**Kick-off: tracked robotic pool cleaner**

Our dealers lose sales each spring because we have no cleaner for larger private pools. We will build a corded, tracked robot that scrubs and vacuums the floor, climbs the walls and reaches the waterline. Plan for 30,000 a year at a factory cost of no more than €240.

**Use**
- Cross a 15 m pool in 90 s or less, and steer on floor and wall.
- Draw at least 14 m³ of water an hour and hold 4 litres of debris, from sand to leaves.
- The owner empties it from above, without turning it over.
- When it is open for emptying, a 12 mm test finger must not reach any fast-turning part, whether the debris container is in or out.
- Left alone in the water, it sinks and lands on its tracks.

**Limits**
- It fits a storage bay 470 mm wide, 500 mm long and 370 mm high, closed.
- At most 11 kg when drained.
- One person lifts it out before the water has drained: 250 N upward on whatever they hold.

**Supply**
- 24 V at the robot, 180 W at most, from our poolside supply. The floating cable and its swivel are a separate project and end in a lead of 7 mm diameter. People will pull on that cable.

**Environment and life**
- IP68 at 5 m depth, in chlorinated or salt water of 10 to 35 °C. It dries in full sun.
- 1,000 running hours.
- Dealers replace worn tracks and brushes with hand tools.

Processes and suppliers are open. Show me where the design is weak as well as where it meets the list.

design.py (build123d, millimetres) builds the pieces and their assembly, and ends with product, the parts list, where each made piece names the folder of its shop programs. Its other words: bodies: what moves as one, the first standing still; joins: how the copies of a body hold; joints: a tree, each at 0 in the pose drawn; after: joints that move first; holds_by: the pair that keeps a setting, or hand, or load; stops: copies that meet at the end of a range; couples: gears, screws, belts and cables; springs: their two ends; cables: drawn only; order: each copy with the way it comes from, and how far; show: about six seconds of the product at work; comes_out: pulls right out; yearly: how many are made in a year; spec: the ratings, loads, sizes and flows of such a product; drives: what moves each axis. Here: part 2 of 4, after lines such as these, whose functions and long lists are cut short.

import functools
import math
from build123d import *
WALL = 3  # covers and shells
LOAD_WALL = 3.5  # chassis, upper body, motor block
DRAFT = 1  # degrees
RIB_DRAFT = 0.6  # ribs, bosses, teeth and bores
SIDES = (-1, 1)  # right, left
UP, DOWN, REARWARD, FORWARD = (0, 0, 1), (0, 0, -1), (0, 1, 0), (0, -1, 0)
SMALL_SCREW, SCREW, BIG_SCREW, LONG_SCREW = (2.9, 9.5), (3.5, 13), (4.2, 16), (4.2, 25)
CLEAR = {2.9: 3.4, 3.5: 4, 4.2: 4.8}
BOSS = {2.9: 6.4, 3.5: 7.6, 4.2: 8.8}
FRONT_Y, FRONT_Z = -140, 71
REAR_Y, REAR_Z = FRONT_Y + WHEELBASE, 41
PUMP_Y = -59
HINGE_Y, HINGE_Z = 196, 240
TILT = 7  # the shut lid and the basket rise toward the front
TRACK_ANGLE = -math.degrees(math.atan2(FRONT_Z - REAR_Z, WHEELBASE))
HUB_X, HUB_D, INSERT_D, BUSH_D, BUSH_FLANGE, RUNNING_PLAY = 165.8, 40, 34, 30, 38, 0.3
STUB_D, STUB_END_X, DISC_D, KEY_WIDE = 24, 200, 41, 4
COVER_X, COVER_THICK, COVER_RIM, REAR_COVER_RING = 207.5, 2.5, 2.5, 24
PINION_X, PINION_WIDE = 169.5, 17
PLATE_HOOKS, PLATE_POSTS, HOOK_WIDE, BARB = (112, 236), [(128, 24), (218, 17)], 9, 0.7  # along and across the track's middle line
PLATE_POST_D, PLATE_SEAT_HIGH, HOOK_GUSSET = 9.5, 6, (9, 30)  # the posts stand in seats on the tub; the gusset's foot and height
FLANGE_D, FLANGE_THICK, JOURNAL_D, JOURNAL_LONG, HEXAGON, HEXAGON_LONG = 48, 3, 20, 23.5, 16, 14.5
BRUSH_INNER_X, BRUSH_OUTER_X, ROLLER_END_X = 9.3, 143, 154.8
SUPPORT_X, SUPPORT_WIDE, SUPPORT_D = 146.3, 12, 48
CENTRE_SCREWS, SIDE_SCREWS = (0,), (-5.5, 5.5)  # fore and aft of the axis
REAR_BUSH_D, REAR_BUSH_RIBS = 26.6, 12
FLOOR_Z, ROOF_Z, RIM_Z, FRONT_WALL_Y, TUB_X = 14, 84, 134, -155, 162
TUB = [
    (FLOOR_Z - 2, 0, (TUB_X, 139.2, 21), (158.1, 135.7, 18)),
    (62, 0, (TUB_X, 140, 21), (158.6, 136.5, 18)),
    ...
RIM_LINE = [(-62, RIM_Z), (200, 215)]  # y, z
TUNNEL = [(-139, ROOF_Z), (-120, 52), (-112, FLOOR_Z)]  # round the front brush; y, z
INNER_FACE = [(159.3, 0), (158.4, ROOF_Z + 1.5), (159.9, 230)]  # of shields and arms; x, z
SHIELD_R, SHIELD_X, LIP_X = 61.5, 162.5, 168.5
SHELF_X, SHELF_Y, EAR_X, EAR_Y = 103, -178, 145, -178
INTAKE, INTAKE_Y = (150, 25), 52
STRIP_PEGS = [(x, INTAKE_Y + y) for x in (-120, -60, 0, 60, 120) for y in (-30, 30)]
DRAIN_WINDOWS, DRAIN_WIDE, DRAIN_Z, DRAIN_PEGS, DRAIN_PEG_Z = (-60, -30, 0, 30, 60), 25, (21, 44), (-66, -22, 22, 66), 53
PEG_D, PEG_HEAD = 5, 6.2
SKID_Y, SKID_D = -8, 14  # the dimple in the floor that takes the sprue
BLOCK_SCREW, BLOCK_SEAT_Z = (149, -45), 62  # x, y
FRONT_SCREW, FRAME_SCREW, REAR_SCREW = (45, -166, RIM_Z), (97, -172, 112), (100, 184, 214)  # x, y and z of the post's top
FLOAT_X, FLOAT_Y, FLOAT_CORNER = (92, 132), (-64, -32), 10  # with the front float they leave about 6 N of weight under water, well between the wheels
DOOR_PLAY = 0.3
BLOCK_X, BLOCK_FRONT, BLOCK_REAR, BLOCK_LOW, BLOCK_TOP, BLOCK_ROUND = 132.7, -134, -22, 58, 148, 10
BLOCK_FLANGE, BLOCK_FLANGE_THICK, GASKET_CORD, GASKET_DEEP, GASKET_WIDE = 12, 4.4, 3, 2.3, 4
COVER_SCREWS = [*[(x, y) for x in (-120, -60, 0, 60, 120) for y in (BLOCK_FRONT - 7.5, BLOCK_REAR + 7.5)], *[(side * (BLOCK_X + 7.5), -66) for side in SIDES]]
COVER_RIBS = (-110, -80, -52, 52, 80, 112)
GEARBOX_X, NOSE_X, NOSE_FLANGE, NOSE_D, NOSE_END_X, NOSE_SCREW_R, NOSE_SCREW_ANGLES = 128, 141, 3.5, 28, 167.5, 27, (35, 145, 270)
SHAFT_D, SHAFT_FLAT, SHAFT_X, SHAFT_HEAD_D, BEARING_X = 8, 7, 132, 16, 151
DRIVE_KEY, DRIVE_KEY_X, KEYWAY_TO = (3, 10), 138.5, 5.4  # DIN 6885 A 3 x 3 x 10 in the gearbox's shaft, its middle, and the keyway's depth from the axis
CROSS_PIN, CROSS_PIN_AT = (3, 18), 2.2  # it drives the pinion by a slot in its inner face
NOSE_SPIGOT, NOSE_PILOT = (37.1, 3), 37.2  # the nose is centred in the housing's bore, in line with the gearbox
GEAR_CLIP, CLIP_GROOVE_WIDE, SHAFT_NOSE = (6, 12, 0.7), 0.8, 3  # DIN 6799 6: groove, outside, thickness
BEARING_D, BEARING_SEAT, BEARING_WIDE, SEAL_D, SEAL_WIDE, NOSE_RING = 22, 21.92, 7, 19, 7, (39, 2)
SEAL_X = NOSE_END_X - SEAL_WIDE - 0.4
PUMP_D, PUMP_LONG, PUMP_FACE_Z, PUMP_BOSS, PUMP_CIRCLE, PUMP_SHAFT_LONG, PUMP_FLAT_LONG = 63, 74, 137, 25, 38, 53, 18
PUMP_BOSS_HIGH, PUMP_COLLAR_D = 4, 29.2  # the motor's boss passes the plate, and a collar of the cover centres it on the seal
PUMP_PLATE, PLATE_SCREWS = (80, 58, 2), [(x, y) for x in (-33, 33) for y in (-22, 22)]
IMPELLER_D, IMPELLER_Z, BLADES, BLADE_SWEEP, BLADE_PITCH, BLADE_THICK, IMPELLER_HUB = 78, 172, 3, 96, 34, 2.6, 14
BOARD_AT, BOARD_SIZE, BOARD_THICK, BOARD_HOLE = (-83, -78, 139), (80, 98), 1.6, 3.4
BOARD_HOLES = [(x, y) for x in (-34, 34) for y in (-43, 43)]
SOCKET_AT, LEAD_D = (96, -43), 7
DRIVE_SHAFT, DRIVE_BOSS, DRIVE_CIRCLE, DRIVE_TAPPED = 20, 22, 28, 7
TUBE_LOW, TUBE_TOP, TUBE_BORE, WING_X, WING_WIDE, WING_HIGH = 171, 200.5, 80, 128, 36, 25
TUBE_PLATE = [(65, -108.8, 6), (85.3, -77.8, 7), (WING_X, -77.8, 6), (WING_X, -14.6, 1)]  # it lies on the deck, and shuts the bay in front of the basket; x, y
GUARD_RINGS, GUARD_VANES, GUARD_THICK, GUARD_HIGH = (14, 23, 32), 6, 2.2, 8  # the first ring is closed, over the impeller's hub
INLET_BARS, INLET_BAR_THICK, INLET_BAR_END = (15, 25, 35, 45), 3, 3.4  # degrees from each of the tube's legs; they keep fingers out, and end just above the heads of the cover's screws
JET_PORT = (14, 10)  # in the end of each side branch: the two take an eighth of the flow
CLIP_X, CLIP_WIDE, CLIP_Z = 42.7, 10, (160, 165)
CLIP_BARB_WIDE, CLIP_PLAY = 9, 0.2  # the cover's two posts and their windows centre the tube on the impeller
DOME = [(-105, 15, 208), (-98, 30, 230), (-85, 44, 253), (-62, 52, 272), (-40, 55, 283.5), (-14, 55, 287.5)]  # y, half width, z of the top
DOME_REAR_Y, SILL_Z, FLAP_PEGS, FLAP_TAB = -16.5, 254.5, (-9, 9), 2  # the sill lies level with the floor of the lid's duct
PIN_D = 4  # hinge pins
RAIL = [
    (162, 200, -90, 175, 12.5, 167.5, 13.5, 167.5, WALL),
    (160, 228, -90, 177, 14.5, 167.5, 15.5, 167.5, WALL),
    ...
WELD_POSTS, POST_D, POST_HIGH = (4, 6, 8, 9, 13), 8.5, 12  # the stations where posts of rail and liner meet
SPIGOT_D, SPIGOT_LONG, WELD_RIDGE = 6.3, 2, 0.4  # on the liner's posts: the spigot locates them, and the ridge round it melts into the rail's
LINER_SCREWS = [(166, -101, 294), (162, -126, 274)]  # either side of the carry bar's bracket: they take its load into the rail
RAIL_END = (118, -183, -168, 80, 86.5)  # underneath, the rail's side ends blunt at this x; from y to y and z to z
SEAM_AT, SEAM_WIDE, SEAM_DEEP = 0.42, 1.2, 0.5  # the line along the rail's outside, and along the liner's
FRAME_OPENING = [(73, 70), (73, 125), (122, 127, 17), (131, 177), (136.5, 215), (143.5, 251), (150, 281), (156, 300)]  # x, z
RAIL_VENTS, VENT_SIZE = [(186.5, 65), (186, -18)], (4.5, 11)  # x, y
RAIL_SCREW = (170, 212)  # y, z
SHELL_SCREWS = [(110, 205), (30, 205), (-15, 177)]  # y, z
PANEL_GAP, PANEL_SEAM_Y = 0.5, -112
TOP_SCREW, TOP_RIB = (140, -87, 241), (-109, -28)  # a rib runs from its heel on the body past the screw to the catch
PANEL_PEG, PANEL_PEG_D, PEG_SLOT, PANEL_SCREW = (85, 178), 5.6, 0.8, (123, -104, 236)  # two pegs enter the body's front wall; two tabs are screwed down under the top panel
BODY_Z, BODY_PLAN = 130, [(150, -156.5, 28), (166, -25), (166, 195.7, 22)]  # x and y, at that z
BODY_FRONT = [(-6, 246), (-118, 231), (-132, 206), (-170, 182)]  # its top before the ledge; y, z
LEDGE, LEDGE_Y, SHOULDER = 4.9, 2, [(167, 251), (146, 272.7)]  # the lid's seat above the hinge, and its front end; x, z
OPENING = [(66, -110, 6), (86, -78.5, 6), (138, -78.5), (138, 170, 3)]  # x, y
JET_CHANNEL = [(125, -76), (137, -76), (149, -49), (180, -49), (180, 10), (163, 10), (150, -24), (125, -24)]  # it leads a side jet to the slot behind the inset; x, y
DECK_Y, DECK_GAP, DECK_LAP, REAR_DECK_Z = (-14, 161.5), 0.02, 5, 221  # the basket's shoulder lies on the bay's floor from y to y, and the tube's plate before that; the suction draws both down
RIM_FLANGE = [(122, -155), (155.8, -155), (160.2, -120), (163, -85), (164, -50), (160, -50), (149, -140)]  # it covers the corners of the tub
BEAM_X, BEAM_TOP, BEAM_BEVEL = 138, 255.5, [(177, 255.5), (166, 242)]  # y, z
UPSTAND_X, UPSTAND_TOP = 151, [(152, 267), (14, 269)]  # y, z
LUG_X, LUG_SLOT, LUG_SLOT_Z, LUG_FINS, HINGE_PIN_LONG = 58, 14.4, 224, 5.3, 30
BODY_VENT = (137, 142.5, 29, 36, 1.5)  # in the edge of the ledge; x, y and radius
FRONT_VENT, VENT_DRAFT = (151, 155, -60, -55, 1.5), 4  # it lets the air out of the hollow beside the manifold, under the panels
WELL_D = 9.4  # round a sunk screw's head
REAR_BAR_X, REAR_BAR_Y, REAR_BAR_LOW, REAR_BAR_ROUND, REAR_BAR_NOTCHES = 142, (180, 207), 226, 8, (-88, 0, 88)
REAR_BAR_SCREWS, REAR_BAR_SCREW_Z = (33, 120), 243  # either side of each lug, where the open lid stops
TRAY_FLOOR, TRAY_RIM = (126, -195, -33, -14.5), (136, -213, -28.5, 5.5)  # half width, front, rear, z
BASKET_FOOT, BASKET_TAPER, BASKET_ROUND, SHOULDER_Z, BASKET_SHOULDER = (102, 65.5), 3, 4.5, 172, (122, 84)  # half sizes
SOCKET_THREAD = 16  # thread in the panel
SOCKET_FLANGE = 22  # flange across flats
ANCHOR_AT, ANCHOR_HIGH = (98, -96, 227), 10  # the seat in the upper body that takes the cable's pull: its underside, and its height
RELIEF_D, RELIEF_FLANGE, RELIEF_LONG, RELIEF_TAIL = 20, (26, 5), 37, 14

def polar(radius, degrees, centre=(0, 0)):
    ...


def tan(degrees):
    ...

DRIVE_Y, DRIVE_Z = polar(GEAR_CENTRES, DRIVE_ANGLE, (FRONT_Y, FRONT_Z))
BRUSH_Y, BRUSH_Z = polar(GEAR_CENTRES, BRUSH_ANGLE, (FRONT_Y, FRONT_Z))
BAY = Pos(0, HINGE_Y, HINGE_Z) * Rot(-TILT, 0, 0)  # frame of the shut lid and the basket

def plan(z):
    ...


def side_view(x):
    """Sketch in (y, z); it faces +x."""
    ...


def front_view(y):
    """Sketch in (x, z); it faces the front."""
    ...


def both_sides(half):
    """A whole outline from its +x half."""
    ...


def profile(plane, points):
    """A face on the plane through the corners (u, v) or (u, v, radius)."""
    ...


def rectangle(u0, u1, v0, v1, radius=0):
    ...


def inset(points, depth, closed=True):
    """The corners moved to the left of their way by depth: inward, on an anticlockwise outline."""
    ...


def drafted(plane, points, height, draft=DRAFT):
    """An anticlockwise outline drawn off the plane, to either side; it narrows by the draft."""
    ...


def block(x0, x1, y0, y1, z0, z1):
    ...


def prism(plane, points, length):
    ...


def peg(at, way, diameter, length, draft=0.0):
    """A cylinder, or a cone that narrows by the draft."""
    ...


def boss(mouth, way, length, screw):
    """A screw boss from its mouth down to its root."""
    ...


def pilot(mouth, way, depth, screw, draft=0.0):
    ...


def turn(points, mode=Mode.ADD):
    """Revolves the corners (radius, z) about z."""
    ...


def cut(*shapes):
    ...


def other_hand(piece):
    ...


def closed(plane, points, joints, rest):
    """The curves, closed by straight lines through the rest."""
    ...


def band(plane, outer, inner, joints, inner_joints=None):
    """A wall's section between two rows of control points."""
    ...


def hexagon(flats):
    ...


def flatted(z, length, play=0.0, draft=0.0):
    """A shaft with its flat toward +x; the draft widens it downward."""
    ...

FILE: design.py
def make_rear_bushing():
    flange, long = LIP_X + 0.2 - ROLLER_END_X - FLANGE_THICK - RUNNING_PLAY, JOURNAL_LONG - 2 * RUNNING_PLAY
    with BuildPart() as bush:
        turn([(0, 0), (12.2, 0), (12.35, flange), (16, flange), (16, flange + 2), (12.35, flange + 2), (12.2, long), (0, long)])
        add([Rot(0, 0, 360 / REAR_BUSH_RIBS * k) * drafted(plan(flange), rectangle(11, REAR_BUSH_D / 2, -1.1, 1.1), -flange, RIB_DRAFT) for k in range(REAR_BUSH_RIBS)])
        cut(peg((0, 0, 0), UP, JOURNAL_D + RUNNING_PLAY, long, RIB_DRAFT))
    return bush.part


SUPPORT_HIGH, SUPPORT_R = ROOF_Z - BRUSH_Z, SUPPORT_D / 2


def support_outline(screws):
    neck = max(screws) + 7
    return [*[(x * SUPPORT_R, y * SUPPORT_R, SUPPORT_R - 0.1) for x, y in ((0.65, 1), (-1, 1), (-1, -1), (0.65, -1))], (SUPPORT_HIGH, -neck), (SUPPORT_HIGH, neck)]


def support_pilots(screws):
    return [pilot((SUPPORT_HIGH + 30, y, SUPPORT_WIDE / 2), (-1, 0, 0), 44.2, BIG_SCREW) for y in screws]


def brush_support(screws):
    """A cup round the journal's bearing; +x points up to the chassis."""
    with BuildPart() as support:
        add(drafted(plan(SUPPORT_WIDE), support_outline(screws), -SUPPORT_WIDE, DRAFT))
        cut(drafted(plan(SUPPORT_WIDE), inset(support_outline(screws), 2.2), WALL - SUPPORT_WIDE, DRAFT))
        add(peg((0, 0, WALL), UP, JOURNAL_D + 5.5, SUPPORT_WIDE - WALL, RIB_DRAFT))
        add([drafted(plan(WALL), rectangle(SUPPORT_HIGH - 14, SUPPORT_HIGH - 1, y - 4, y + 4), 7.2, RIB_DRAFT) for y in screws])
        cut(peg((0, 0, 0), UP, JOURNAL_D + RUNNING_PLAY, SUPPORT_WIDE, RIB_DRAFT), *support_pilots(screws))
    return support.part


def make_side_support():
    return brush_support(SIDE_SCREWS)


def make_centre_support():
    return brush_support(CENTRE_SCREWS)


# Chassis


def on_axis(side, x, y, z, angle=0.0):
    """A place on an axis across the robot: z points outboard, x at the angle from the rear over the top."""
    return Location(Plane((side * x, y, z), x_dir=(0, *polar(1, angle)), z_dir=(side, 0, 0)))


def on_track(side, x):
    return on_axis(side, x, FRONT_Y, FRONT_Z, TRACK_ANGLE)


def both_hands(shape):
    return [shape, shape.mirror(Plane.YZ)]


def crosswise(points, half=200):
    """An outline in (y, z), drawn across the robot."""
    return prism(side_view(-half), points, 2 * half)


def tub(share):
    """The tub's outside (0), its inside (1), or a body between them."""
    wires = []
    for z, rise, outside, inside in TUB:
        half, rear, radius = [a + share * (b - a) for a, b in zip(outside, inside)]
        level = Plane((0, 150, z + share * (rise > 0) * 1.5), x_dir=(1, 0, 0), z_dir=(0, tan(rise), 1))
        rear = (rear - 150) / math.cos(math.radians(rise))
        wires.append(profile(level, [(-half, -325), (half, -325), (half, rear, radius), (-half, rear, radius)]).outer_wire())
    wall = share * LOAD_WALL
    tunnel = inset([(FRONT_WALL_Y, ROOF_Z), *TUNNEL, (220, FLOOR_Z)], wall, False)
    front = [(FRONT_WALL_Y + 3 * share + (2 * share - 1) * (RIM_Z - z) * tan(RIB_DRAFT), z) for z in (RIM_Z + 6, ROOF_Z + wall)]
    return Solid.make_loft(wires, ruled=True) & crosswise([*front, *tunnel[1:], (220, 230), (-62, 230), (-62, RIM_Z + 6)])


def over_rim(lower=0.0):
    return crosswise([(-260, RIM_Z - lower), *[(y, z - lower) for y, z in RIM_LINE], (260, RIM_LINE[-1][1] - lower), (260, 300), (-260, 300)], 260)


def outboard():
    """All that lies outboard of the left shield's and arm's inner face."""
    return prism(front_view(260), [(INNER_FACE[0][0], -20), *INNER_FACE[1:], (INNER_FACE[-1][0], 260), (260, 260), (260, -20)], 520)


BASKET_HIGH, BASKET_TOP, BASKET_MIDDLE = 190, -14.7, -120.5  # its height, and its rim and middle in the bay's frame
BASKET_PLACE = BAY * Pos(0, BASKET_MIDDLE, BASKET_TOP - BASKET_HIGH)
SPRING_X, SPRING_D, SPRING_WIRE, SPRING_COILS, SPRING_FREE, SPRING_FITTED = 94, 12, 0.8, 9, 35, 28
SPRING_PLACES = [BASKET_PLACE * Pos(side * SPRING_X, 0, -SPRING_FITTED) for side in SIDES]


def intake(depth):
    """The neck round the intake slot, from its outside (0) to the slot (the wall)."""
    long, wide = INTAKE[0] / 2 + WALL - depth, INTAKE[1] / 2 + WALL - depth
    return drafted(plan(FLOOR_Z - 1), rectangle(-long - 1, long + 1, INTAKE_Y - wide - 1, INTAKE_Y + wide + 1, 7 - depth), 50, 1.5)


def skid(depth):
    return peg((0, SKID_Y, FRONT_Z - SHIELD_R + depth), UP, SKID_D - depth, 6, -35)


CORED_POSTS = [(*BLOCK_SCREW, FLOOR_Z, BLOCK_SEAT_Z - 16), (*FRONT_SCREW[:2], ROOF_Z, FRONT_SCREW[2] - 16)]  # x, y, and the hollow's ends


def post_cores():
    return [peg((side * x, y, low - 1), UP, 5.6, high - low + 1, RIB_DRAFT) for x, y, low, high in CORED_POSTS for side in SIDES]


def hook_holes():
    return [on_track(1, TUB_X - 4.6) * block(x - way * 2.4, x + way * 1.05, -HOOK_WIDE / 2, HOOK_WIDE / 2, 0, 8) for x, way in zip(PLATE_HOOKS, SIDES)]


def plate_seats():
    """Rings on the left wall that locate the side plate's posts."""
    bore = PLATE_POST_D - 2 * (COVER_X - TUB_X) * tan(RIB_DRAFT) + 0.2
    ring = peg((0, 0, -1), UP, bore + 4.4, PLATE_SEAT_HIGH + 1, DRAFT) - peg((0, 0, 0), UP, bore, PLATE_SEAT_HIGH, -3)
    return [on_track(1, TUB_X) * Pos(x, side * y) * ring for x, y in PLATE_POSTS for side in SIDES]


def drain_openings():
    return [*[prism(front_view(142), rectangle(x - DRAIN_WIDE / 2, x + DRAIN_WIDE / 2, *DRAIN_Z, 3), 8) for x in DRAIN_WINDOWS],
            *[peg((x, 142, DRAIN_PEG_Z), FORWARD, PEG_D, 8) for x in DRAIN_PEGS]]


def left_shield():
    """The disc behind the front wheel, with its lip and stub."""
    stub = STUB_END_X - SHIELD_X
    with BuildPart() as shield:
        turn([(0, -5), (SHIELD_R, -5), (SHIELD_R - 0.15, LIP_X - SHIELD_X), (SHIELD_R - 2.6, LIP_X - SHIELD_X), (SHIELD_R - 2.7, 0), (0, 0)])
        add(peg((0, 0, 0), UP, STUB_D, stub, RIB_DRAFT))
        add(block(-KEY_WIDE / 2, KEY_WIDE / 2, -BUSH_D / 2 - 0.8, BUSH_D / 2 + 0.8, 0, 2))  # lugs
        turn([(5.2, 0), (8.8, 0), (9.2, stub), (4.8, stub)], Mode.SUBTRACT)
        cut(*[block(-KEY_WIDE / 2, KEY_WIDE / 2, side * 7.5, side * 14, stub - 3, stub + 1) for side in SIDES], peg((0, 0, stub), DOWN, 4.95, 9), peg((0, 0, stub), DOWN, 4.2, stub, RIB_DRAFT))
    return (on_axis(1, SHIELD_X, FRONT_Y, FRONT_Z) * shield.part) & outboard()


def left_arm():
    """It carries the rear roller's bushing in a fork that opens to the rear."""
    outline, deep = [(-110, -20, 6), (16, -17.5, 5), (16, 17.5, 5), (-110, 20, 6)], LIP_X - TUB_X + 5
    with BuildPart() as arm:
        add(drafted(plan(0), outline, deep, RIB_DRAFT))
        pocket = drafted(plan(deep), inset([(-110, -20, 6), (-6.5, -17.9), (-6.5, 17.9), (-110, 20, 6)], 2.6), TUB_X + 0.4 - LIP_X, RIB_DRAFT)
        cut(pocket - peg((0, 0, deep), DOWN, REAR_BUSH_D + 5, deep, -RIB_DRAFT))
        cut(peg((0, 0, deep), DOWN, REAR_BUSH_D + 0.15, deep, RIB_DRAFT), drafted(plan(deep), [(0, -12.8), (7, -12.8), (17, -14.4), (17, 14.4), (7, 12.8), (0, 12.8)], -deep, RIB_DRAFT))
    return (on_axis(1, LIP_X - deep, REAR_Y, REAR_Z) * arm.part) & outboard()


def side_slots():
    """For the motor block's nose from above, and for the brush's journal from below."""
    nose, journal = NOSE_D / 2 + 0.1, JOURNAL_D / 2 + 1
    return [prism(side_view(156), [(DRIVE_Y - nose, DRIVE_Z - nose, nose - 0.05), (DRIVE_Y + nose, DRIVE_Z - nose, nose - 0.05), (DRIVE_Y + nose, 140), (DRIVE_Y - nose, 140)], 14),
            block(SHIELD_X, 170, DRIVE_Y - nose - 6, DRIVE_Y + nose + 6, DRIVE_Z + 12, 140),
            prism(side_view(156), [(BRUSH_Y - journal, 0), (BRUSH_Y + journal, 0), (BRUSH_Y + journal, BRUSH_Z + journal, journal - 0.05), (BRUSH_Y - journal, BRUSH_Z + journal, journal - 0.05)], 14)]


SUPPORT_SCREW_AT = [(0, BRUSH_Y), *[(side * (SUPPORT_X + SUPPORT_WIDE / 2), BRUSH_Y + y) for side in SIDES for y in SIDE_SCREWS]]


def make_chassis():
    floor, roof = FLOOR_Z + LOAD_WALL, ROOF_Z + LOAD_WALL
    with BuildPart() as chassis:
        add(tub(0))
        add([*both_hands(left_shield()), *both_hands(left_arm()), skid(0), *[seat for left in plate_seats() for seat in both_hands(left)]])
        cut(tub(1), skid(LOAD_WALL), over_rim())
        add([prism(plan(ROOF_Z), rectangle(-SHELF_X, SHELF_X, SHELF_Y, FRONT_WALL_Y + 1), LOAD_WALL),
             *both_hands(prism(plan(ROOF_Z), [(EAR_X, EAR_Y, 3), (160, EAR_Y), (160, FRONT_WALL_Y + 1), (EAR_X, FRONT_WALL_Y + 1)], LOAD_WALL))])
        add(intake(0) & (BASKET_PLACE * block(-100, 100, -50, 50, -60, WALL)) - block(-100, 100, 0, 100, 0, floor - 1))
        for (x, y, top), root, screw in (((*BLOCK_SCREW, BLOCK_SEAT_Z), floor, BIG_SCREW), (FRONT_SCREW, roof, BIG_SCREW), (FRAME_SCREW, roof, LONG_SCREW)):
            add(both_hands(boss((x, y, top), DOWN, top - root + 1, screw)))
            cut(*both_hands(pilot((x, y, top), DOWN, screw[1] - 2, screw)))
        ties = [drafted(plan(roof - 1), rectangle(x - 1.3, x + 1.3, y + 4, FRONT_WALL_Y + 1.5), top - roof - 1, RIB_DRAFT) for x, y, top in (FRONT_SCREW, FRAME_SCREW)]
        add([rib for tie in ties for rib in both_hands(tie)])
        add(both_hands(boss(REAR_SCREW, DOWN, 40, BIG_SCREW) & tub(0.5)))
        cut(*both_hands(pilot(REAR_SCREW, DOWN, 27, BIG_SCREW, RIB_DRAFT)))
        for place in SPRING_PLACES:  # the springs are pushed onto these pegs
            x, y, _ = place.position
            seat = peg((x, y, floor - 1), UP, SPRING_D + 1.5, 12, DRAFT) - place * block(-20, 20, -20, 20, 0, 20)
            add(seat + place * peg((0, 0, 0), UP, SPRING_D - 2 * SPRING_WIRE + 0.08, 3, TILT + DRAFT) - peg((x, y, floor + 15), DOWN, 6, 15, DRAFT))
        (x0, x1), (y0, y1) = FLOAT_X, FLOAT_Y
        fences = [rectangle(x0 - 2.6, x0 - 0.1, y0 + 6, y1 - 6), rectangle(x1 + 0.1, x1 + 2.6, y0 + 6, y1 - FLOAT_CORNER - 3),
                  rectangle(x0 + 6, x1 - FLOAT_CORNER - 3, y1 + 0.1, y1 + 2.6), rectangle(x0 + 6, x1 - 6, y0 - 2.6, y0 - 0.1)]
        add([rib for fence in fences for rib in both_hands(drafted(plan(floor - 1), fence, 15, RIB_DRAFT))])
        cut(*both_hands(drafted(side_view(TUB_X - 1.2), rectangle(117, 130, REAR_Z - 16.4, REAR_Z + 16.4), 2.2, -DRAFT)))  # cored where the arms meet the corners
        cut(*both_hands(drafted(side_view(TUB_X - 0.4), rectangle(-121, -102, 5, 31), 8, -DRAFT)))  # grit falls out of the shields here
        cut(intake(WALL), *post_cores(), *drain_openings(), *[hole for left in (*hook_holes(), *side_slots()) for hole in both_hands(left)])
        cut(*[peg((x, y, FLOOR_Z), UP, PEG_D, LOAD_WALL) for x, y in STRIP_PEGS], *[peg((x, y, ROOF_Z), UP, CLEAR[BIG_SCREW[0]], LOAD_WALL) for x, y in SUPPORT_SCREW_AT])
    return chassis.part


DOOR_LOW, DOOR_SPLIT = 13, 27  # above the nose's axis: where the outer tabs begin, and where the inner ones take over
DOOR_INNER, DOOR_OUTER = -0.6, SHIELD_X + 0.2 - INNER_FACE[0][0]


def make_chassis_door():  # one door serves both sides
    """It slides down over the nose; x is up, and z = 0 is the inside of the wall."""
    half, top = NOSE_D / 2 + 0.1 - DOOR_PLAY, RIM_Z - DRIVE_Z - DOOR_PLAY
    inner, outer = DOOR_INNER, DOOR_OUTER
    with BuildPart() as door:
        add(drafted(plan(inner - 2), rectangle(7, top, -half, half), outer - inner + 4, RIB_DRAFT))
        add([block(DOOR_LOW, DOOR_SPLIT - 1, -half - 5, half + 5, outer, outer + 2), block(DOOR_SPLIT, top - 0.1, -half - 5, half + 5, inner - 2, inner)])
        cut(peg((0, 0, inner - 2), UP, NOSE_D + 0.2, 20, -RIB_DRAFT), drafted(plan(inner - 2), rectangle(NOSE_D / 2 + 2.5, top - 2.5, 2.5 - half, half - 2.5, 2), outer - inner + 1.5, DRAFT))
        cut(*[peg((top - 9, y, 0), UP, 4, 10) for y in (-6, 6)])
    return door.part


def clip_peg(at, way, wall):
    """A soft peg that is pushed through a wall."""
    stem = [(0, -1), (PEG_D / 2, -1), (PEG_D / 2, wall + 0.1), (PEG_HEAD / 2, wall + 0.1), (PEG_HEAD / 2, wall + 0.9), (1.4, wall + 3.5), (0, wall + 3.5)]
    return Plane(at, z_dir=way) * Solid.revolve(profile(Plane.XZ, stem), 360, Axis.Z)


def make_vacuum_strip():  # lips and carrier are one soft piece
    """Two soft lips that keep the suction on the floor; its top lies on z = 0."""
    half, wide, lip = 136, 37, FLOOR_Z - 4
    with BuildPart() as strip:
        extrude(profile(plan(-WALL), rectangle(-half, half, -wide, wide, 6)), WALL)
        extrude(profile(plan(-WALL), rectangle(-INTAKE[0] / 2 - 2, INTAKE[0] / 2 + 2, -INTAKE[1] / 2 - 2, INTAKE[1] / 2 + 2, 6)), WALL, mode=Mode.SUBTRACT)
        add([drafted(plan(-WALL), rectangle(6 - half, half - 6, side * (wide - 2) - 1.1, side * (wide - 2) + 1.1), WALL - lip, 3) for side in SIDES])
        add([clip_peg((x, y - INTAKE_Y, 0), UP, LOAD_WALL) for x, y in STRIP_PEGS])
    return strip.part


DRAIN_LEAN = math.degrees(math.atan2(TUB[1][2][1] - TUB[0][2][1], TUB[1][0] - TUB[0][0]))
DRAIN_PLACE = Pos(0, TUB[1][2][1] - (TUB[1][0] - DRAIN_PEG_Z) * tan(DRAIN_LEAN), DRAIN_PEG_Z) * Rot(90 - DRAIN_LEAN, 0, 0)


def make_drain_flap():
    with BuildPart() as flap:
        extrude(profile(plan(-1.5), rectangle(-78, 78, DRAIN_Z[0] - 5 - DRAIN_PEG_Z, 7, 4)), 1.5)
        add([clip_peg((x, 0, 0), UP, LOAD_WALL) for x in DRAIN_PEGS])
    return flap.part


def make_left_float():
    (x0, x1), (y0, y1) = FLOAT_X, FLOAT_Y
    with BuildPart() as foam:
        add(drafted(plan(0), [(x0, y0, 6), (x1, y0, 6), (x1, y1 - FLOAT_CORNER, 6), (x1 - FLOAT_CORNER, y1, 6), (x0, y1, 6)], BLOCK_LOW - FLOOR_Z - LOAD_WALL - 0.3))
    return foam.part


def make_right_float():
    return other_hand(make_left_float())


# Motor block

BLOCK_OUTLINE = rectangle(-BLOCK_X, BLOCK_X, BLOCK_FRONT, BLOCK_REAR, BLOCK_ROUND)
GASKET_LINE = inset(BLOCK_OUTLINE, -1)
COVER_TOP = BLOCK_TOP + LOAD_WALL
EAR_THICK = 3.4


def housing_body(depth):
    """The motor housing, depth under its outside."""
    corner = inset([(BLOCK_FRONT - 18, 112), (-116, 60), (-113, BLOCK_LOW), (0, BLOCK_LOW)], depth, False)
    return drafted(plan(BLOCK_TOP), inset(BLOCK_OUTLINE, depth), BLOCK_LOW - BLOCK_TOP - 1, RIB_DRAFT) & crosswise([*corner, (0, 160), (corner[0][0], 160)])


def drive_place(side, x, angle=0.0):
    return on_axis(side, x, DRIVE_Y, DRIVE_Z, angle)


GEARBOX_HOLES = [polar(DRIVE_CIRCLE / 2, 45 + 90 * k) for k in range(4)]
NOSE_HOLES = [polar(NOSE_SCREW_R, angle) for angle in NOSE_SCREW_ANGLES]


def gearbox_holes():
    return [drive_place(1, GEARBOX_X) * peg((x, y, 0), UP, d, 6) for (x, y), d in (((0, 0), DRIVE_BOSS + 0.1), *[(hole, 3.4) for hole in GEARBOX_HOLES])]


def left_ear():
    """The block stands on it; the screw lies in a slot that opens outboard."""
    x, y = BLOCK_SCREW
    root = BLOCK_X - 2
    more, slot = (x - root) * tan(RIB_DRAFT), CLEAR[BIG_SCREW[0]] / 2
    with BuildPart() as ear:
        add(drafted(side_view(root), rectangle(y - 8, y + 8, BLOCK_SEAT_Z - more, BLOCK_SEAT_Z + EAR_THICK + more), x + 6 - root, RIB_DRAFT))
        gusset = [(root, BLOCK_SEAT_Z + 1), (x + 4, BLOCK_SEAT_Z + 1), (x + 4, BLOCK_SEAT_Z + 4), (root, BLOCK_SEAT_Z + 22)]
        add([drafted(side_view(root), rectangle(y + k * 6.3 - 1.2, y + k * 6.3 + 1.2, BLOCK_SEAT_Z, BLOCK_SEAT_Z + 24), x + 5 - root, RIB_DRAFT) & prism(front_view(0), gusset, 100) for k in SIDES])
        extrude(profile(plan(BLOCK_SEAT_Z - 1), [(x - slot, y - slot, slot - 0.05), (x + 8, y - slot), (x + 8, y + slot), (x - slot, y + slot, slot - 0.05)]), 6, mode=Mode.SUBTRACT)
    return ear.part


def make_motor_housing():
    collar, seat = NOSE_X - GEARBOX_X, GEARBOX_X + LOAD_WALL
    with BuildPart() as housing:
        add(housing_body(0))
        add(drafted(plan(BLOCK_TOP), inset(BLOCK_OUTLINE, -BLOCK_FLANGE), -BLOCK_FLANGE_THICK))
        add([boss((x, y, BLOCK_TOP - 12), UP, 9, SCREW) for x, y in COVER_SCREWS])
        lug = boss((NOSE_SCREW_R, 0, collar), DOWN, collar + 4, SCREW) + drafted(plan(collar), rectangle(21, NOSE_SCREW_R - 1.5, -2.2, 2.2), -collar - 4, -RIB_DRAFT)
        add([shape for left in (peg((0, 0, collar), DOWN, 45.4, collar + 2, -RIB_DRAFT), *[Rot(0, 0, angle) * lug for angle in NOSE_SCREW_ANGLES]) for shape in both_hands(drive_place(1, GEARBOX_X) * left)])
        add(both_hands(left_ear()))
        cut(housing_body(LOAD_WALL))
        add([rib for y, top in ((-13, 12), (0, -11.5), (13, 12)) for rib in both_hands(block(GEARBOX_X, GEARBOX_X + 2, DRIVE_Y + y - 0.9, DRIVE_Y + y + 0.9, BLOCK_LOW, DRIVE_Z + top) & housing_body(1))])  # seats of the gearboxes
        add([drafted(plan(BLOCK_LOW + 2), rectangle(x - 1.1, x + 1.1, -112, BLOCK_REAR - 2), 9, RIB_DRAFT) for x in COVER_RIBS])
        cut(*both_hands(drive_place(1, NOSE_X) * peg((0, 0, 0), DOWN, NOSE_PILOT, NOSE_X - seat, RIB_DRAFT)), *[hole for left in gearbox_holes() for hole in both_hands(left)])
        cut(*[hole for x, y in NOSE_HOLES for hole in both_hands(drive_place(1, NOSE_X) * pilot((x, y, 0), DOWN, 10.1, SCREW))])
        extrude(profile(plan(BLOCK_TOP), inset(GASKET_LINE, -GASKET_WIDE / 2)) - profile(plan(BLOCK_TOP), inset(GASKET_LINE, GASKET_WIDE / 2)), GASKET_DEEP, dir=DOWN, mode=Mode.SUBTRACT)
        cut(*[pilot((x, y, BLOCK_TOP), DOWN, 12, SCREW) for x, y in COVER_SCREWS])
    return housing.part


def clip_windows():
    half = CLIP_BARB_WIDE / 2 + CLIP_PLAY
    return block(CLIP_X - 0.1, 200, PUMP_Y - half, PUMP_Y + half, *CLIP_Z)


def make_motor_cover():
    under = [*[(x, PUMP_Y + y) for x, y in PLATE_SCREWS], *[(BOARD_AT[0] + x, BOARD_AT[1] + y) for x, y in BOARD_HOLES]]
    with BuildPart() as cover:
        extrude(profile(plan(BLOCK_TOP), inset(BLOCK_OUTLINE, -BLOCK_FLANGE)), LOAD_WALL)
        extrude(profile(plan(BLOCK_TOP), inset(BLOCK_OUTLINE, LOAD_WALL + 0.3)) - profile(plan(BLOCK_TOP), inset(BLOCK_OUTLINE, LOAD_WALL + 2.1)), 2.5, dir=DOWN)  # register
        add([drafted(plan(COVER_TOP), rectangle(x - 1.1, x + 1.1, BLOCK_FRONT, BLOCK_REAR), 8, RIB_DRAFT) for x in COVER_RIBS])
        add(peg((0, PUMP_Y, COVER_TOP), UP, SEAL_D + 6, SEAL_WIDE + 1, DRAFT))
        mouth = (0, PUMP_Y, PUMP_FACE_Z + PUMP_PLATE[2])
        add(peg(mouth, UP, PUMP_COLLAR_D, BLOCK_TOP - mouth[2], -RIB_DRAFT))
        cut(peg(mouth, UP, PUMP_BOSS + 0.16, BLOCK_TOP - mouth[2], RIB_DRAFT), peg(mouth, UP, PUMP_BOSS + 0.7, 0.6, 30))
        add(both_hands(drafted(plan(COVER_TOP), rectangle(CLIP_X - 0.1, CLIP_X + 2.4, PUMP_Y - 9, PUMP_Y + 9), CLIP_Z[1] + 3.5 - COVER_TOP, RIB_DRAFT)))
        add([boss((x, y, BOARD_AT[2]), UP, BLOCK_TOP - BOARD_AT[2], SMALL_SCREW) for x, y in under])
        cut(*[pilot((x, y, BOARD_AT[2]), UP, 8.6, SMALL_SCREW) for x, y in under], *[peg((x, y, BLOCK_TOP), UP, CLEAR[SCREW[0]], LOAD_WALL) for x, y in COVER_SCREWS])
        cut(peg((0, PUMP_Y, COVER_TOP), UP, SEAL_D - 0.1, 10), peg((0, PUMP_Y, COVER_TOP + SEAL_WIDE + 1), DOWN, SEAL_D + 0.8, 1, 25), peg((0, PUMP_Y, BLOCK_TOP), UP, SHAFT_D + 3, LOAD_WALL))
        add(Pos(SOCKET_AT) * (drafted(plan(BLOCK_TOP), hexagon(SOCKET_FLANGE + 4.4), -2.5) - drafted(plan(BLOCK_TOP), hexagon(SOCKET_FLANGE + 0.3), -2.5, -DRAFT)))  # it keeps the socket from turning
        cut(peg((*SOCKET_AT, BLOCK_TOP), UP, SOCKET_THREAD + 0.2, LOAD_WALL))
        cut(*[window & block(-48, 48, -100, 0, 150, 170) for window in both_hands(clip_windows())])
    return cover.part


def make_cover_gasket():
    path = profile(plan(0), GASKET_LINE).outer_wire()
    with BuildPart() as gasket:
        with BuildSketch(Plane(path @ 0, z_dir=path % 0)):
            Circle(GASKET_CORD / 2)
        sweep(path=path)
    return gasket.part


def make_drive_nose():
    bearing, end, ring = BEARING_X - NOSE_X, NOSE_END_X - NOSE_X, (NOSE_RING[0] + NOSE_RING[1]) / 2
    shoulder, seal = bearing + BEARING_WIDE, SEAL_X - NOSE_X
    with BuildPart() as nose:
        with BuildSketch():
            Circle(24)
            with Locations(*[Location(polar(NOSE_SCREW_R - 5, angle), angle) for angle in NOSE_SCREW_ANGLES]):
                SlotCenterToCenter(10, 8)
        extrude(amount=NOSE_FLANGE, taper=DRAFT)
        add(peg((0, 0, NOSE_FLANGE), UP, NOSE_D + 0.3, end - NOSE_FLANGE, RIB_DRAFT))
        spigot, deep = NOSE_SPIGOT[0] / 2, NOSE_SPIGOT[1]
        turn([(spigot - 2.2, 0), (spigot - 2, -deep), (spigot - 0.6, -deep), (spigot - 0.03, 0.8 - deep), (spigot, 0)])
        turn([(0, 0), (BEARING_D / 2 + 0.5, 0), (BEARING_D / 2 + 0.3, bearing - 1), (BEARING_SEAT / 2, bearing), (BEARING_SEAT / 2, shoulder), (7.5, shoulder), (7.5, seal),
              (SEAL_D / 2 - 0.05, seal), (SEAL_D / 2 - 0.05, end - 1), (SEAL_D / 2 + 0.4, end), (0, end)], Mode.SUBTRACT)
        turn(rectangle(ring - 1.35, ring + 1.35, -1, 0.75 * NOSE_RING[1]), Mode.SUBTRACT)
        cut(*[peg((x, y, 0), UP, CLEAR[SCREW[0]], NOSE_FLANGE) for x, y in NOSE_HOLES])
    return nose.part


SHAFT_LONG, SHAFT_SHOULDER, SHAFT_BORE_DEEP = PINION_X + PINION_WIDE + SHAFT_NOSE - SHAFT_X, BEARING_X - SHAFT_X, GEARBOX_X + DRIVE_SHAFT + 0.2 - SHAFT_X
SHAFT_BORE, SHAFT_COLLAR_D, CLIP_GROOVE_AT, PIN_HOLE_AT = 8.05, 11.5, SHAFT_LONG - SHAFT_NOSE + 0.1, PINION_X + CROSS_PIN_AT - SHAFT_X
KEYWAY_LONG, RUN_OUT_D = 13.5, 4  # the broach runs out into a hole


def make_output_shaft():
    """Its journal is plunge-ground, so that no turning spiral pumps water under the seal."""
    with BuildPart() as shaft:
        turn([(SHAFT_BORE / 2, 0), (SHAFT_HEAD_D / 2 - 0.5, 0), (SHAFT_HEAD_D / 2, 0.5), (SHAFT_HEAD_D / 2, SHAFT_SHOULDER - 0.5), (SHAFT_COLLAR_D / 2, SHAFT_SHOULDER - 0.5), (SHAFT_COLLAR_D / 2, SHAFT_SHOULDER),
              (SHAFT_D / 2, SHAFT_SHOULDER), (SHAFT_D / 2, SHAFT_LONG - 1), (SHAFT_D / 2 - 0.5, SHAFT_LONG), (0, SHAFT_LONG), (0, SHAFT_BORE_DEEP), (SHAFT_BORE / 2, SHAFT_BORE_DEEP)])
        turn(rectangle(GEAR_CLIP[0] / 2, SHAFT_D, CLIP_GROOVE_AT, CLIP_GROOVE_AT + CLIP_GROOVE_WIDE), Mode.SUBTRACT)
        cut(block(0, KEYWAY_TO, -DRIVE_KEY[0] / 2, DRIVE_KEY[0] / 2, 0, KEYWAY_LONG), peg((0, 0, KEYWAY_LONG), (1, 0, 0), RUN_OUT_D, SHAFT_HEAD_D))
        cut(peg((-SHAFT_D, 0, PIN_HOLE_AT), (1, 0, 0), CROSS_PIN[0], 2 * SHAFT_D))
    return shaft.part


PUMP_HOLES = [polar(PUMP_CIRCLE / 2, 45 + 90 * k) for k in range(4)]
PLATE_ROUND, PUMP_HOLE_D = 5, 4.5

def make_pump_plate():
    with BuildPart() as plate:
        with BuildSketch():
            RectangleRounded(*PUMP_PLATE[:2], PLATE_ROUND)
            Circle(PUMP_BOSS / 2 + 0.1, mode=Mode.SUBTRACT)
            with Locations(*PUMP_HOLES):
                Circle(PUMP_HOLE_D / 2, mode=Mode.SUBTRACT)
            with Locations(*PLATE_SCREWS):
                Circle(CLEAR[SMALL_SCREW[0]] / 2, mode=Mode.SUBTRACT)
        extrude(amount=PUMP_PLATE[2])
    return plate.part


def blades(inner, outer, below, above, more=0):
    """Screw faces that rise clockwise; the impeller turns anticlockwise, seen from above."""
    angles = [-more + (BLADE_SWEEP + 2 * more) * k / 6 for k in range(7)]
    blade = Solid.make_loft([(Rot(0, 0, -a) * profile(Plane.XZ, rectangle(inner, outer, 3 + BLADE_PITCH * a / 360 - below, 3 + BLADE_PITCH * a / 360 + above))).outer_wire() for a in angles])
    return [Rot(0, 0, 360 / BLADES * k) * blade for k in range(BLADES)]


def make_impeller():
    top = PUMP_FLAT_LONG + 3
    with BuildPart() as impeller:
        turn([(0, 0), (IMPELLER_HUB / 2, 0), (IMPELLER_HUB / 2 - 0.3, PUMP_FLAT_LONG + 0.5), (IMPELLER_HUB / 2 - 1.5, top), (0, top)])
        add([peg((0, 0, 0), UP, IMPELLER_HUB + 0.2, PUMP_FLAT_LONG, -DRAFT) & below for below in blades(IMPELLER_HUB / 2 - 1.5, IMPELLER_HUB, 30, 0)])  # under the blades the hub's draft turns
        add(blades(IMPELLER_HUB / 2 - 1, IMPELLER_D / 2, BLADE_THICK / 2, BLADE_THICK / 2))
        cut(flatted(0, PUMP_FLAT_LONG, 0.04, RIB_DRAFT), peg((0, 0, 0), UP, 4.5, top))
    return impeller.part


def make_control_board():
    with BuildPart() as board:
        with BuildSketch():
            Rectangle(*BOARD_SIZE)
            with Locations(*BOARD_HOLES):
                Circle(BOARD_HOLE / 2, mode=Mode.SUBTRACT)
        extrude(amount=BOARD_THICK)
    return board.part


# Water tube and manifold


def make_water_tube():  # its two clips are of one size
    plate, r = TUBE_TOP - WALL, TUBE_BORE / 2
    with BuildPart() as tube:
        extrude(profile(plan(plate), both_sides(TUBE_PLATE)), WALL)
        add(peg((0, PUMP_Y, plate), DOWN, TUBE_BORE + 2 * WALL + 0.3, plate - TUBE_LOW, RIB_DRAFT))
        cut(peg((0, PUMP_Y, TUBE_LOW), UP, TUBE_BORE + 0.1, TUBE_TOP - TUBE_LOW, RIB_DRAFT))
        top, half = (0, PUMP_Y, TUBE_TOP), GUARD_THICK / 2
        add([peg(top, DOWN, 2 * (ring + half), GUARD_HIGH, DRAFT) - peg(top, DOWN, 2 * (ring - half), GUARD_HIGH, -DRAFT) for ring in GUARD_RINGS])
        add(peg(top, DOWN, 2 * GUARD_RINGS[0], GUARD_THICK))
        vane = drafted(plan(TUBE_TOP), rectangle(GUARD_RINGS[0], r + 1, -half, half), -GUARD_HIGH)
        add([Location((0, PUMP_Y, 0), (0, 0, 360 / GUARD_VANES * k)) * vane for k in range(GUARD_VANES)])
        leg = drafted(plan(TUBE_LOW + 1), rectangle(r + 0.1, r + 2.6, -CLIP_WIDE / 2, CLIP_WIDE / 2), COVER_TOP + 0.3 - TUBE_LOW - 1, RIB_DRAFT)
        add([Location((0, PUMP_Y, 0), (0, 0, angle)) * leg for angle in range(0, 360, 60)])
        bar = drafted(plan(TUBE_LOW + 1), rectangle(r + 0.1, r + 2.6, -INLET_BAR_THICK / 2, INLET_BAR_THICK / 2), COVER_TOP + INLET_BAR_END - TUBE_LOW - 1, RIB_DRAFT)
        add([Location((0, PUMP_Y, 0), (0, 0, angle + more)) * bar for angle in range(0, 360, 60) for more in INLET_BARS])
        barb = [(r + 2, CLIP_Z[0] + 0.3), (CLIP_X + BARB, CLIP_Z[1] - 1.1), (CLIP_X + BARB, CLIP_Z[1] - 0.1), (r + 2, CLIP_Z[1] - 0.1)]
        add(both_hands(prism(front_view(PUMP_Y + CLIP_BARB_WIDE / 2), barb, CLIP_BARB_WIDE)))
        add([pin for y in SIDES for pin in both_hands(block(70, 110, PUMP_Y + y * (WING_WIDE / 2 - WALL - 0.2), PUMP_Y + y * (WING_WIDE / 2 - WALL - 1.8), TUBE_TOP, TUBE_TOP + 2.5))])  # they locate the manifold
    return tube.part


def manifold_body(depth):
    """Dome and side branches, depth under the outside; open below."""
    low, wires = TUBE_TOP - 3, []
    for k, (y, half, top) in enumerate(DOME):
        half, high = half - depth, (top - low - depth * (1.1 if k > 2 else 0.7)) / 0.875
        points = [(u * half, low + v * high) for u, v in ((1, 0), (0.97, 0.8), (0.68, 1), (-0.68, 1), (-0.97, 0.8), (-1, 0))]
        wires.append(closed(front_view(y + depth * (0.9, 0.8, 0.6, 0, 0, 0)[k]), points, (), ()))
    front, rear = DOME[0][0] + 0.5 + depth, DOME_REAR_Y - depth
    dome = Solid.make_loft(wires) & crosswise([(front, low), (rear, low), (rear - 100 * tan(RIB_DRAFT), low + 100), (front + 100 * tan(3), low + 100)])
    half, top, end = WING_WIDE / 2 - depth, TUBE_TOP + WING_HIGH - depth, WING_X - depth
    branches = crosswise([(PUMP_Y - half - 0.1, low), (PUMP_Y + half + 0.1, low), (PUMP_Y + half - 0.8, top, 5 - depth), (PUMP_Y - half + 0.8, top, 5 - depth)])
    return dome + (branches & drafted(plan(low), rectangle(-end, end, -200, 0), 40, RIB_DRAFT))


def jet_ports():
    wide, high = JET_PORT
    return both_hands(drafted(plan(TUBE_TOP), rectangle(WING_X - 2 * WALL, WING_X + 0.3, PUMP_Y - wide / 2, PUMP_Y + wide / 2), high))


def manifold_mouth():
    return crosswise([(0, SILL_Z), (DOME_REAR_Y - 3.9, SILL_Z), (DOME_REAR_Y - 6.3, 300), (0, 300)])


def make_manifold():
    with BuildPart() as manifold:
        add(manifold_body(0))
        cut(manifold_body(WALL), manifold_mouth(), *jet_ports(), block(-200, 200, -200, 0, 0, TUBE_TOP))
        add([pin for y in FLAP_PEGS for pin in both_hands(peg((WING_X - 7, PUMP_Y + y, TUBE_TOP + WING_HIGH), UP, 3.4, 5, DRAFT))])
    return manifold.part


def make_manifold_flap():
    """It hangs over a side opening; the top edge of the branch's end is the origin."""
    half = WING_WIDE / 2 - 1
    with BuildPart() as flap:
        extrude(profile(front_view(half), [(-13, 0), (0.1, 0), (0.1, -WING_HIGH - 1), (1.3, -WING_HIGH - 1), (1.6, FLAP_TAB, 1.5), (-13, FLAP_TAB)]), 2 * half)
        cut(*[peg((-7, y, 0), UP, 3.1, FLAP_TAB) for y in FLAP_PEGS])
    return flap.part


# Upper body


def ledge_z(y):
    return HINGE_Z + LEDGE / math.cos(math.radians(TILT)) + (HINGE_Y - y) * tan(TILT)


def body_lean(z):
    return (z - BODY_Z) * tan(DRAFT)


def body_x(z):
    """The outside of the side walls."""
    return BODY_PLAN[1][0] - body_lean(z)


def body_front(z):
    return BODY_PLAN[0][1] + body_lean(z)


def body_rear(z):
    return BODY_PLAN[2][1] - body_lean(z)


def funnel(outline, low, draft=DRAFT):
    """An outline at z = low that widens upward."""
    return drafted(plan(low), outline, 80, -draft)


PUMP_DECK_Z = TUBE_TOP - WALL - DECK_GAP


def deck_z(y):
    return HINGE_Z + (BASKET_TOP - BASKET_HIGH + SHOULDER_Z - WALL - DECK_GAP) / math.cos(math.radians(TILT)) + (HINGE_Y - y) * tan(TILT)


def bay(depth):
    """Its floor shuts the room that the pump draws from, so that water gets there through the floor slot and the basket only. The side jets leave by two channels."""
    (front, rear), wall = DECK_Y, 0.9 * depth
    floor = inset([(-130, PUMP_DECK_Z), (front, PUMP_DECK_Z), (front + 0.6, deck_z(front + 0.6)), (rear, deck_z(rear)), (rear + 0.3, REAR_DECK_Z), (190, REAR_DECK_Z)], -wall, False)
    room = drafted(plan(190), inset(both_sides(OPENING), -wall), 100, -DRAFT) & crosswise([*floor, (190, 300), (-130, 300)])
    return room + both_hands(drafted(plan(PUMP_DECK_Z - wall), inset(JET_CHANNEL, -wall), 100, -DRAFT))


def deck_holes():
    """For the water tube and for the basket."""
    middle, (x, y) = (BASKET_PLACE * Pos(0, 0, SHOULDER_Z - 5)).position.Y, basket_half(SHOULDER_Z - 5)
    return [prism(plan(PUMP_DECK_Z), inset(both_sides(TUBE_PLATE), DECK_LAP), -LOAD_WALL), peg((0, PUMP_Y, PUMP_DECK_Z), DOWN, TUBE_BORE + 2 * WALL + 2, LOAD_WALL),
            Solid.extrude(profile(Plane((0, middle, deck_z(middle) + 0.1), x_dir=(1, 0, 0), z_dir=(0, tan(TILT), 1)), centred((x + 1.2, y + 1.5), BASKET_ROUND + 1)), (0, 0, -LOAD_WALL - 0.2))]


def body_hull(depth):
    """The upper body as a solid, depth under its outside."""
    top = inset([(220, ledge_z(220)), (LEDGE_Y, ledge_z(LEDGE_Y)), *BODY_FRONT], depth, False)
    beam = inset([(220, BEAM_TOP - 43 * tan(RIB_DRAFT)), *BEAM_BEVEL], depth, False)
    shoulders = inset(both_sides([(180, 100), (180, SHOULDER[0][1] - 13.4), SHOULDER[1]]), depth)
    hull = crosswise([*top, (top[-1][0], 100), (220, 100)]) & prism(front_view(220), shoulders, 400)
    hull += crosswise([*beam, (beam[-1][0], 230), (220, 230)]) & drafted(plan(230), rectangle(depth - BEAM_X - 4, BEAM_X + 4 - depth, 150, 230), 30, 8)
    hull &= drafted(plan(BODY_Z), inset(both_sides(BODY_PLAN), depth), 150)
    x, y, seat = REAR_SCREW
    hollows = [funnel(rectangle(LUG_X - LUG_SLOT / 2 - 0.8 * depth, LUG_X + LUG_SLOT / 2 + 0.8 * depth, 160, 210), LUG_SLOT_Z - depth, RIB_DRAFT),
               *[funnel(rectangle(u - 2 - 0.8 * depth, u + 2 + 0.8 * depth, 182 - 0.8 * depth, 210), REAR_BAR_SCREW_Z + 4.5 - depth, RIB_DRAFT) for u in REAR_BAR_SCREWS],
               peg((x, y, seat + LOAD_WALL - depth), UP, WELL_D + 1.5 * depth, 60, -RIB_DRAFT)]
    return hull - bay(depth) - [hollow for left in hollows for hollow in both_hands(left)]


def body_side_holes(side, more=0.0):
    return [peg((side * (body_x(z) - LOAD_WALL - 0.5), y, z), (side, 0, 0), CLEAR[SMALL_SCREW[0]] + more, 40) for y, z in (*SHELL_SCREWS, RAIL_SCREW)]


def body_vents():
    return [*both_hands(funnel(rectangle(*BODY_VENT), ledge_z(BODY_VENT[2]) - 8)), *both_hands(funnel(rectangle(*FRONT_VENT), body_top(FRONT_VENT[2]) - 8, VENT_DRAFT))]


def body_front_holes():
    """A round hole and a slot, for the front panel's pegs."""
    x, z = PANEL_PEG
    y, r = body_front(z) + LOAD_WALL + 0.3, PANEL_PEG_D / 2 + 0.1
    return [peg((-x, y, z), FORWARD, 2 * r, 50), prism(front_view(y), rectangle(x - r - PEG_SLOT, x + r + PEG_SLOT, z - r, z + r, r - 0.1), 50)]


def body_rear_pilots():
    z = REAR_BAR_SCREW_Z
    return [hole for x in REAR_BAR_SCREWS for hole in both_hands(pilot((x, body_rear(z) + 30, z), FORWARD, 41.5, SCREW))]


def body_top(y):
    """The height of the corners beside the manifold."""
    (y0, z0), (y1, z1) = BODY_FRONT[:2]
    return z0 + (z1 - z0) * (y - y0) / (y1 - y0)


def anchor_hole():
    return peg(ANCHOR_AT, UP, RELIEF_D + 0.4, ANCHOR_HIGH, RIB_DRAFT)


PIN_STOP_X = [LUG_X + side * (HINGE_PIN_LONG / 2 + 1.6) for side in SIDES]  # the lid's pins lie between these lugs


def make_upper_body():
    with BuildPart() as body:
        add(body_hull(0))
        add(both_hands(prism(plan(RIM_Z), RIM_FLANGE, WALL)))
        cut(*[hole for side in SIDES for hole in body_side_holes(side)])
        cut(body_hull(LOAD_WALL), *deck_holes())
        add(over_rim() + block(-145, 145, 150, 175, 200, 210), mode=Mode.INTERSECT)
        add([lug for x in PIN_STOP_X for lug in both_hands(drafted(front_view(body_rear(HINGE_Z) - 1), rectangle(x - 1.3, x + 1.3, HINGE_Z - 4, HINGE_Z + 4), -5.5, RIB_DRAFT))])
        (y0, z0), (y1, z1) = UPSTAND_TOP
        add(both_hands(drafted(plan(245), rectangle(UPSTAND_X, UPSTAND_X + WALL + 0.3, y1 + 30, y0), 30, RIB_DRAFT) & crosswise([(y0, z0), (y1, z1), (y1, ledge_z(y1) - 2), (y0, ledge_z(y0) - 2)])))
        x, y, z = FRONT_SCREW
        add(both_hands(prism(plan(z), [(x - 9, body_front(z) + 1), (x - 6, y - 6, 5), (x + 6, y - 6, 5), (x + 9, body_front(z) + 1)], LOAD_WALL)))
        for x, y, z in (TOP_SCREW, PANEL_SCREW):
            middle = (x, y, body_top(y) - LOAD_WALL / 2)
            add([half for way, long in ((UP, z - middle[2]), (DOWN, 12 - z + middle[2])) for half in both_hands(peg(middle, way, BOSS[SCREW[0]] + 0.2, long, RIB_DRAFT))])
            cut(*both_hands(pilot((x, y, z), DOWN, 10.8, SCREW)))
        middle = (*ANCHOR_AT[:2], body_top(ANCHOR_AT[1]) - LOAD_WALL / 2)
        add([peg(middle, UP, RELIEF_FLANGE[0] + 1, ANCHOR_AT[2] + ANCHOR_HIGH - middle[2], DRAFT), peg(middle, DOWN, RELIEF_FLANGE[0] + 1, middle[2] - ANCHOR_AT[2], DRAFT)])
        cut(anchor_hole())
        z = REAR_BAR_SCREW_Z
        add([lug for x in REAR_BAR_SCREWS for lug in both_hands(drafted(plan(z + 3), rectangle(x - 3.8, x + 3.8, body_rear(z) - 13.5, body_rear(z) - 1), -6.8, RIB_DRAFT))])
        cut(*[hole for at in (FRONT_SCREW, REAR_SCREW) for hole in both_hands(peg(at, UP, CLEAR[BIG_SCREW[0]], LOAD_WALL))])
        cut(*body_front_holes(), *body_rear_pilots(), *body_vents())
    return body.part


def rear_bar_hull(depth):
    front, rear = REAR_BAR_Y
    top = BEAM_TOP + WALL - depth
    return (drafted(front_view(front - 1), rectangle(depth - REAR_BAR_X, REAR_BAR_X - depth, REAR_BAR_LOW + depth, top), front - rear - 2, RIB_DRAFT)
            & crosswise([(front - 2, 200), (rear - depth, 200), (rear - depth, top + 0.1, REAR_BAR_ROUND - depth), (front - 2, top + 0.1)]))


REAR_BAR_SEAT = body_rear(REAR_BAR_SCREW_Z - 6)


def rear_bar_wells(depth):
    return [well for x in REAR_BAR_SCREWS for well in both_hands(peg((x, REAR_BAR_SEAT + WALL - depth, REAR_BAR_SCREW_Z), REARWARD, WELL_D - 2 + 1.6 * depth, 30, -RIB_DRAFT))]


def rear_bar_notches():
    """Those for the lid's lugs, and the small ones."""
    lug = BAY * drafted(front_view(TRAY_RIM[3] + 0.05), rectangle(LUG_X - LUG_SLOT / 2, LUG_X + LUG_SLOT / 2, 0, 40), 45, -DRAFT)
    return [*both_hands(lug), *[drafted(front_view(REAR_BAR_Y[0] + 9), rectangle(x - 8, x + 8, BEAM_TOP - 1, 300), 10, -DRAFT) for x in REAR_BAR_NOTCHES]]


def make_rear_bar():
    """It closes the bearings of the lid's pins, and stops the open lid."""
    front, rear = REAR_BAR_Y
    face = body_rear(REAR_BAR_LOW) + 0.1
    with BuildPart() as bar:
        add(rear_bar_hull(0))
        cut(rear_bar_hull(WALL) - rear_bar_wells(WALL), *rear_bar_wells(0))
        cut(block(-200, 200, 170, front, 200, 300), crosswise([(170, 200), (face, 200), (face, BEAM_TOP - 0.5), (170, BEAM_TOP - 0.2)]) - rear_bar_wells(WALL))
        ribs = [LUG_X + side * (LUG_SLOT / 2 + 1.5) for side in SIDES]
        add([rib for x in ribs for rib in both_hands(drafted(front_view(rear - 1), rectangle(x - 1.3, x + 1.3, REAR_BAR_LOW + 1, BEAM_TOP + 1), rear - 1 - face, RIB_DRAFT) & rear_bar_hull(1))])
        half = PIN_D / 2 + 0.1
        groove = [(face - 1, HINGE_Z - half - 0.05), (HINGE_Y + half, HINGE_Z - half, half - 0.05), (HINGE_Y + half, HINGE_Z + half, half - 0.05), (face - 1, HINGE_Z + half + 0.05)]
        cut(*both_hands(prism(side_view(LUG_X - HINGE_PIN_LONG / 2), groove, HINGE_PIN_LONG)))
        cut(*rear_bar_notches())
        cut(*[hole for x in REAR_BAR_SCREWS for hole in both_hands(peg((x, REAR_BAR_SEAT, REAR_BAR_SCREW_Z), REARWARD, CLEAR[SCREW[0]], WALL))])
    return bar.part


# Rails, shells and panels


def rail_plane(k):
    """Across the rail: u is x, v points out of the loop."""
    y, z, angle = RAIL[k][:3]
    out = Vector(0, -math.sin(math.radians(angle)), math.cos(math.radians(angle)))
    return Plane((0, y, z), x_dir=(1, 0, 0), z_dir=Vector(1, 0, 0).cross(out))


def rail_points(k, depth=0.0):
    """Control points from the inner leg's end round the outside to the outer leg's end."""
    _, _, _, x, shoulder, top_x, top, low_x, side = RAIL[k]
    low_round, top_round = min(0.3 * shoulder, 0.6 * (x - low_x)), min(0.46 * shoulder, 0.7 * (x - top_x))
    rise = (top - shoulder) / (x - top_x)
    points = [(low_x, 0), (x - low_round, 0.6), (x, 1), (x, 1 + low_round), (x, shoulder - top_round), (x, shoulder),
              (x - top_round, shoulder + 1.3 * rise * top_round), ((x - top_round + top_x) / 2, shoulder + rise * (0.65 * (x - top_x) + 0.5 * top_round)), (top_x, top)]
    points = inset(points, depth, False)
    more = depth * (side / WALL - 1)
    return [(low_x, points[0][1]), *[(u - more, v + more * rise * (j > 3)) for j, (u, v) in enumerate(points[1:7])], points[7], (top_x, points[8][1])]


RAIL_JOINTS = (1, 3, 4, 6)


def seamed_section(k, outer, inner, way):
    """A channel's wall, with the seam sunk into its side along x."""
    x, seam = outer[3][0], outer[3][1] + SEAM_AT * (outer[4][1] - outer[3][1])
    wide = min(SEAM_WIDE, 0.5 * (outer[4][1] - outer[3][1]))
    grooved = [*outer[:4], (x, seam - wide / 2), (x + way * SEAM_DEEP, seam), (x, seam + wide / 2), *outer[4:]]
    return band(rail_plane(k), grooved, inner, (1, 3, 4, 5, 6, 7, 9), RAIL_JOINTS)


def channel_room(planes, rows, way):
    """What lies inside the middle of a channel's wall, and beyond its rims along x."""
    wires = []
    for plane, points in zip(planes, rows):
        (u0, v0), (u1, v1) = points[0], points[-1]
        u0, u1, lip = u0 - 0.4 * way, u1 - 0.4 * way, math.copysign(5, v1 - v0)
        wires.append(closed(plane, [(u0, v0), *points[1:-1], (u1, v1)], RAIL_JOINTS, [(u1, v1 + lip), (u1 + 200 * way, v1 + lip), (u0 + 200 * way, v0 - lip), (u0, v0 - lip)]))
    return Solid.make_loft(wires)


@functools.cache
def rail_room():
    return channel_room([rail_plane(k) for k in range(len(RAIL))], [rail_points(k, WALL / 2) for k in range(len(RAIL))], -1)


def frame_opening(gap=0.0):
    return prism(front_view(PANEL_SEAM_Y - 6), inset(both_sides(FRAME_OPENING), gap), 100)


def weld_posts(way, room):
    """Hollow posts from the plane where rail and liner meet, outboard (1) or inboard (-1)."""
    spots = [rail_plane(k).from_local_coords((RAIL[k][7] - 3, POST_HIGH)) for k in WELD_POSTS]
    posts, r = [], (POST_D + SPIGOT_D) / 4
    for at in spots:
        post, spigot = peg(at, (way, 0, 0), POST_D, 30, -RIB_DRAFT) & room, peg(at, (1, 0, 0), SPIGOT_D, SPIGOT_LONG)
        ridge = Plane(at, z_dir=(1, 0, 0)) * Solid.revolve(profile(Plane.XZ, [(r - WELD_RIDGE, 0), (r + WELD_RIDGE, 0), (r, WELD_RIDGE)]), 360, Axis.Z)
        posts.append((post - spigot if way > 0 else post + spigot + ridge) - peg(at + Vector(SPIGOT_LONG, 0, 0), (way, 0, 0), POST_D - 4.3, 32, RIB_DRAFT))
    return posts


def liner_wells(depth):
    """Round the liner's sunk screws."""
    return [peg((x - WALL + depth, y, z), (-1, 0, 0), WELL_D - 2 + 1.5 * depth, 20, -RIB_DRAFT) for x, y, z in LINER_SCREWS]


def rail_vents():
    return [funnel(rectangle(x - VENT_SIZE[0] / 2, x + VENT_SIZE[0] / 2, y - VENT_SIZE[1] / 2, y + VENT_SIZE[1] / 2, 2), 318) for x, y in RAIL_VENTS]


def rail_end():
    return drafted(side_view(RAIL_END[0]), rectangle(*RAIL_END[1:]), -50, -4)


def open_slot(x, y, z, screw):
    """For a screw along z; it opens toward the middle of the robot."""
    half = CLEAR[screw[0]] / 2
    return prism(plan(z), [(x - 12, y - half - 0.15), (x + half, y - half, half - 0.1), (x + half, y + half, half - 0.1), (x - 12, y + half + 0.15)], 6)
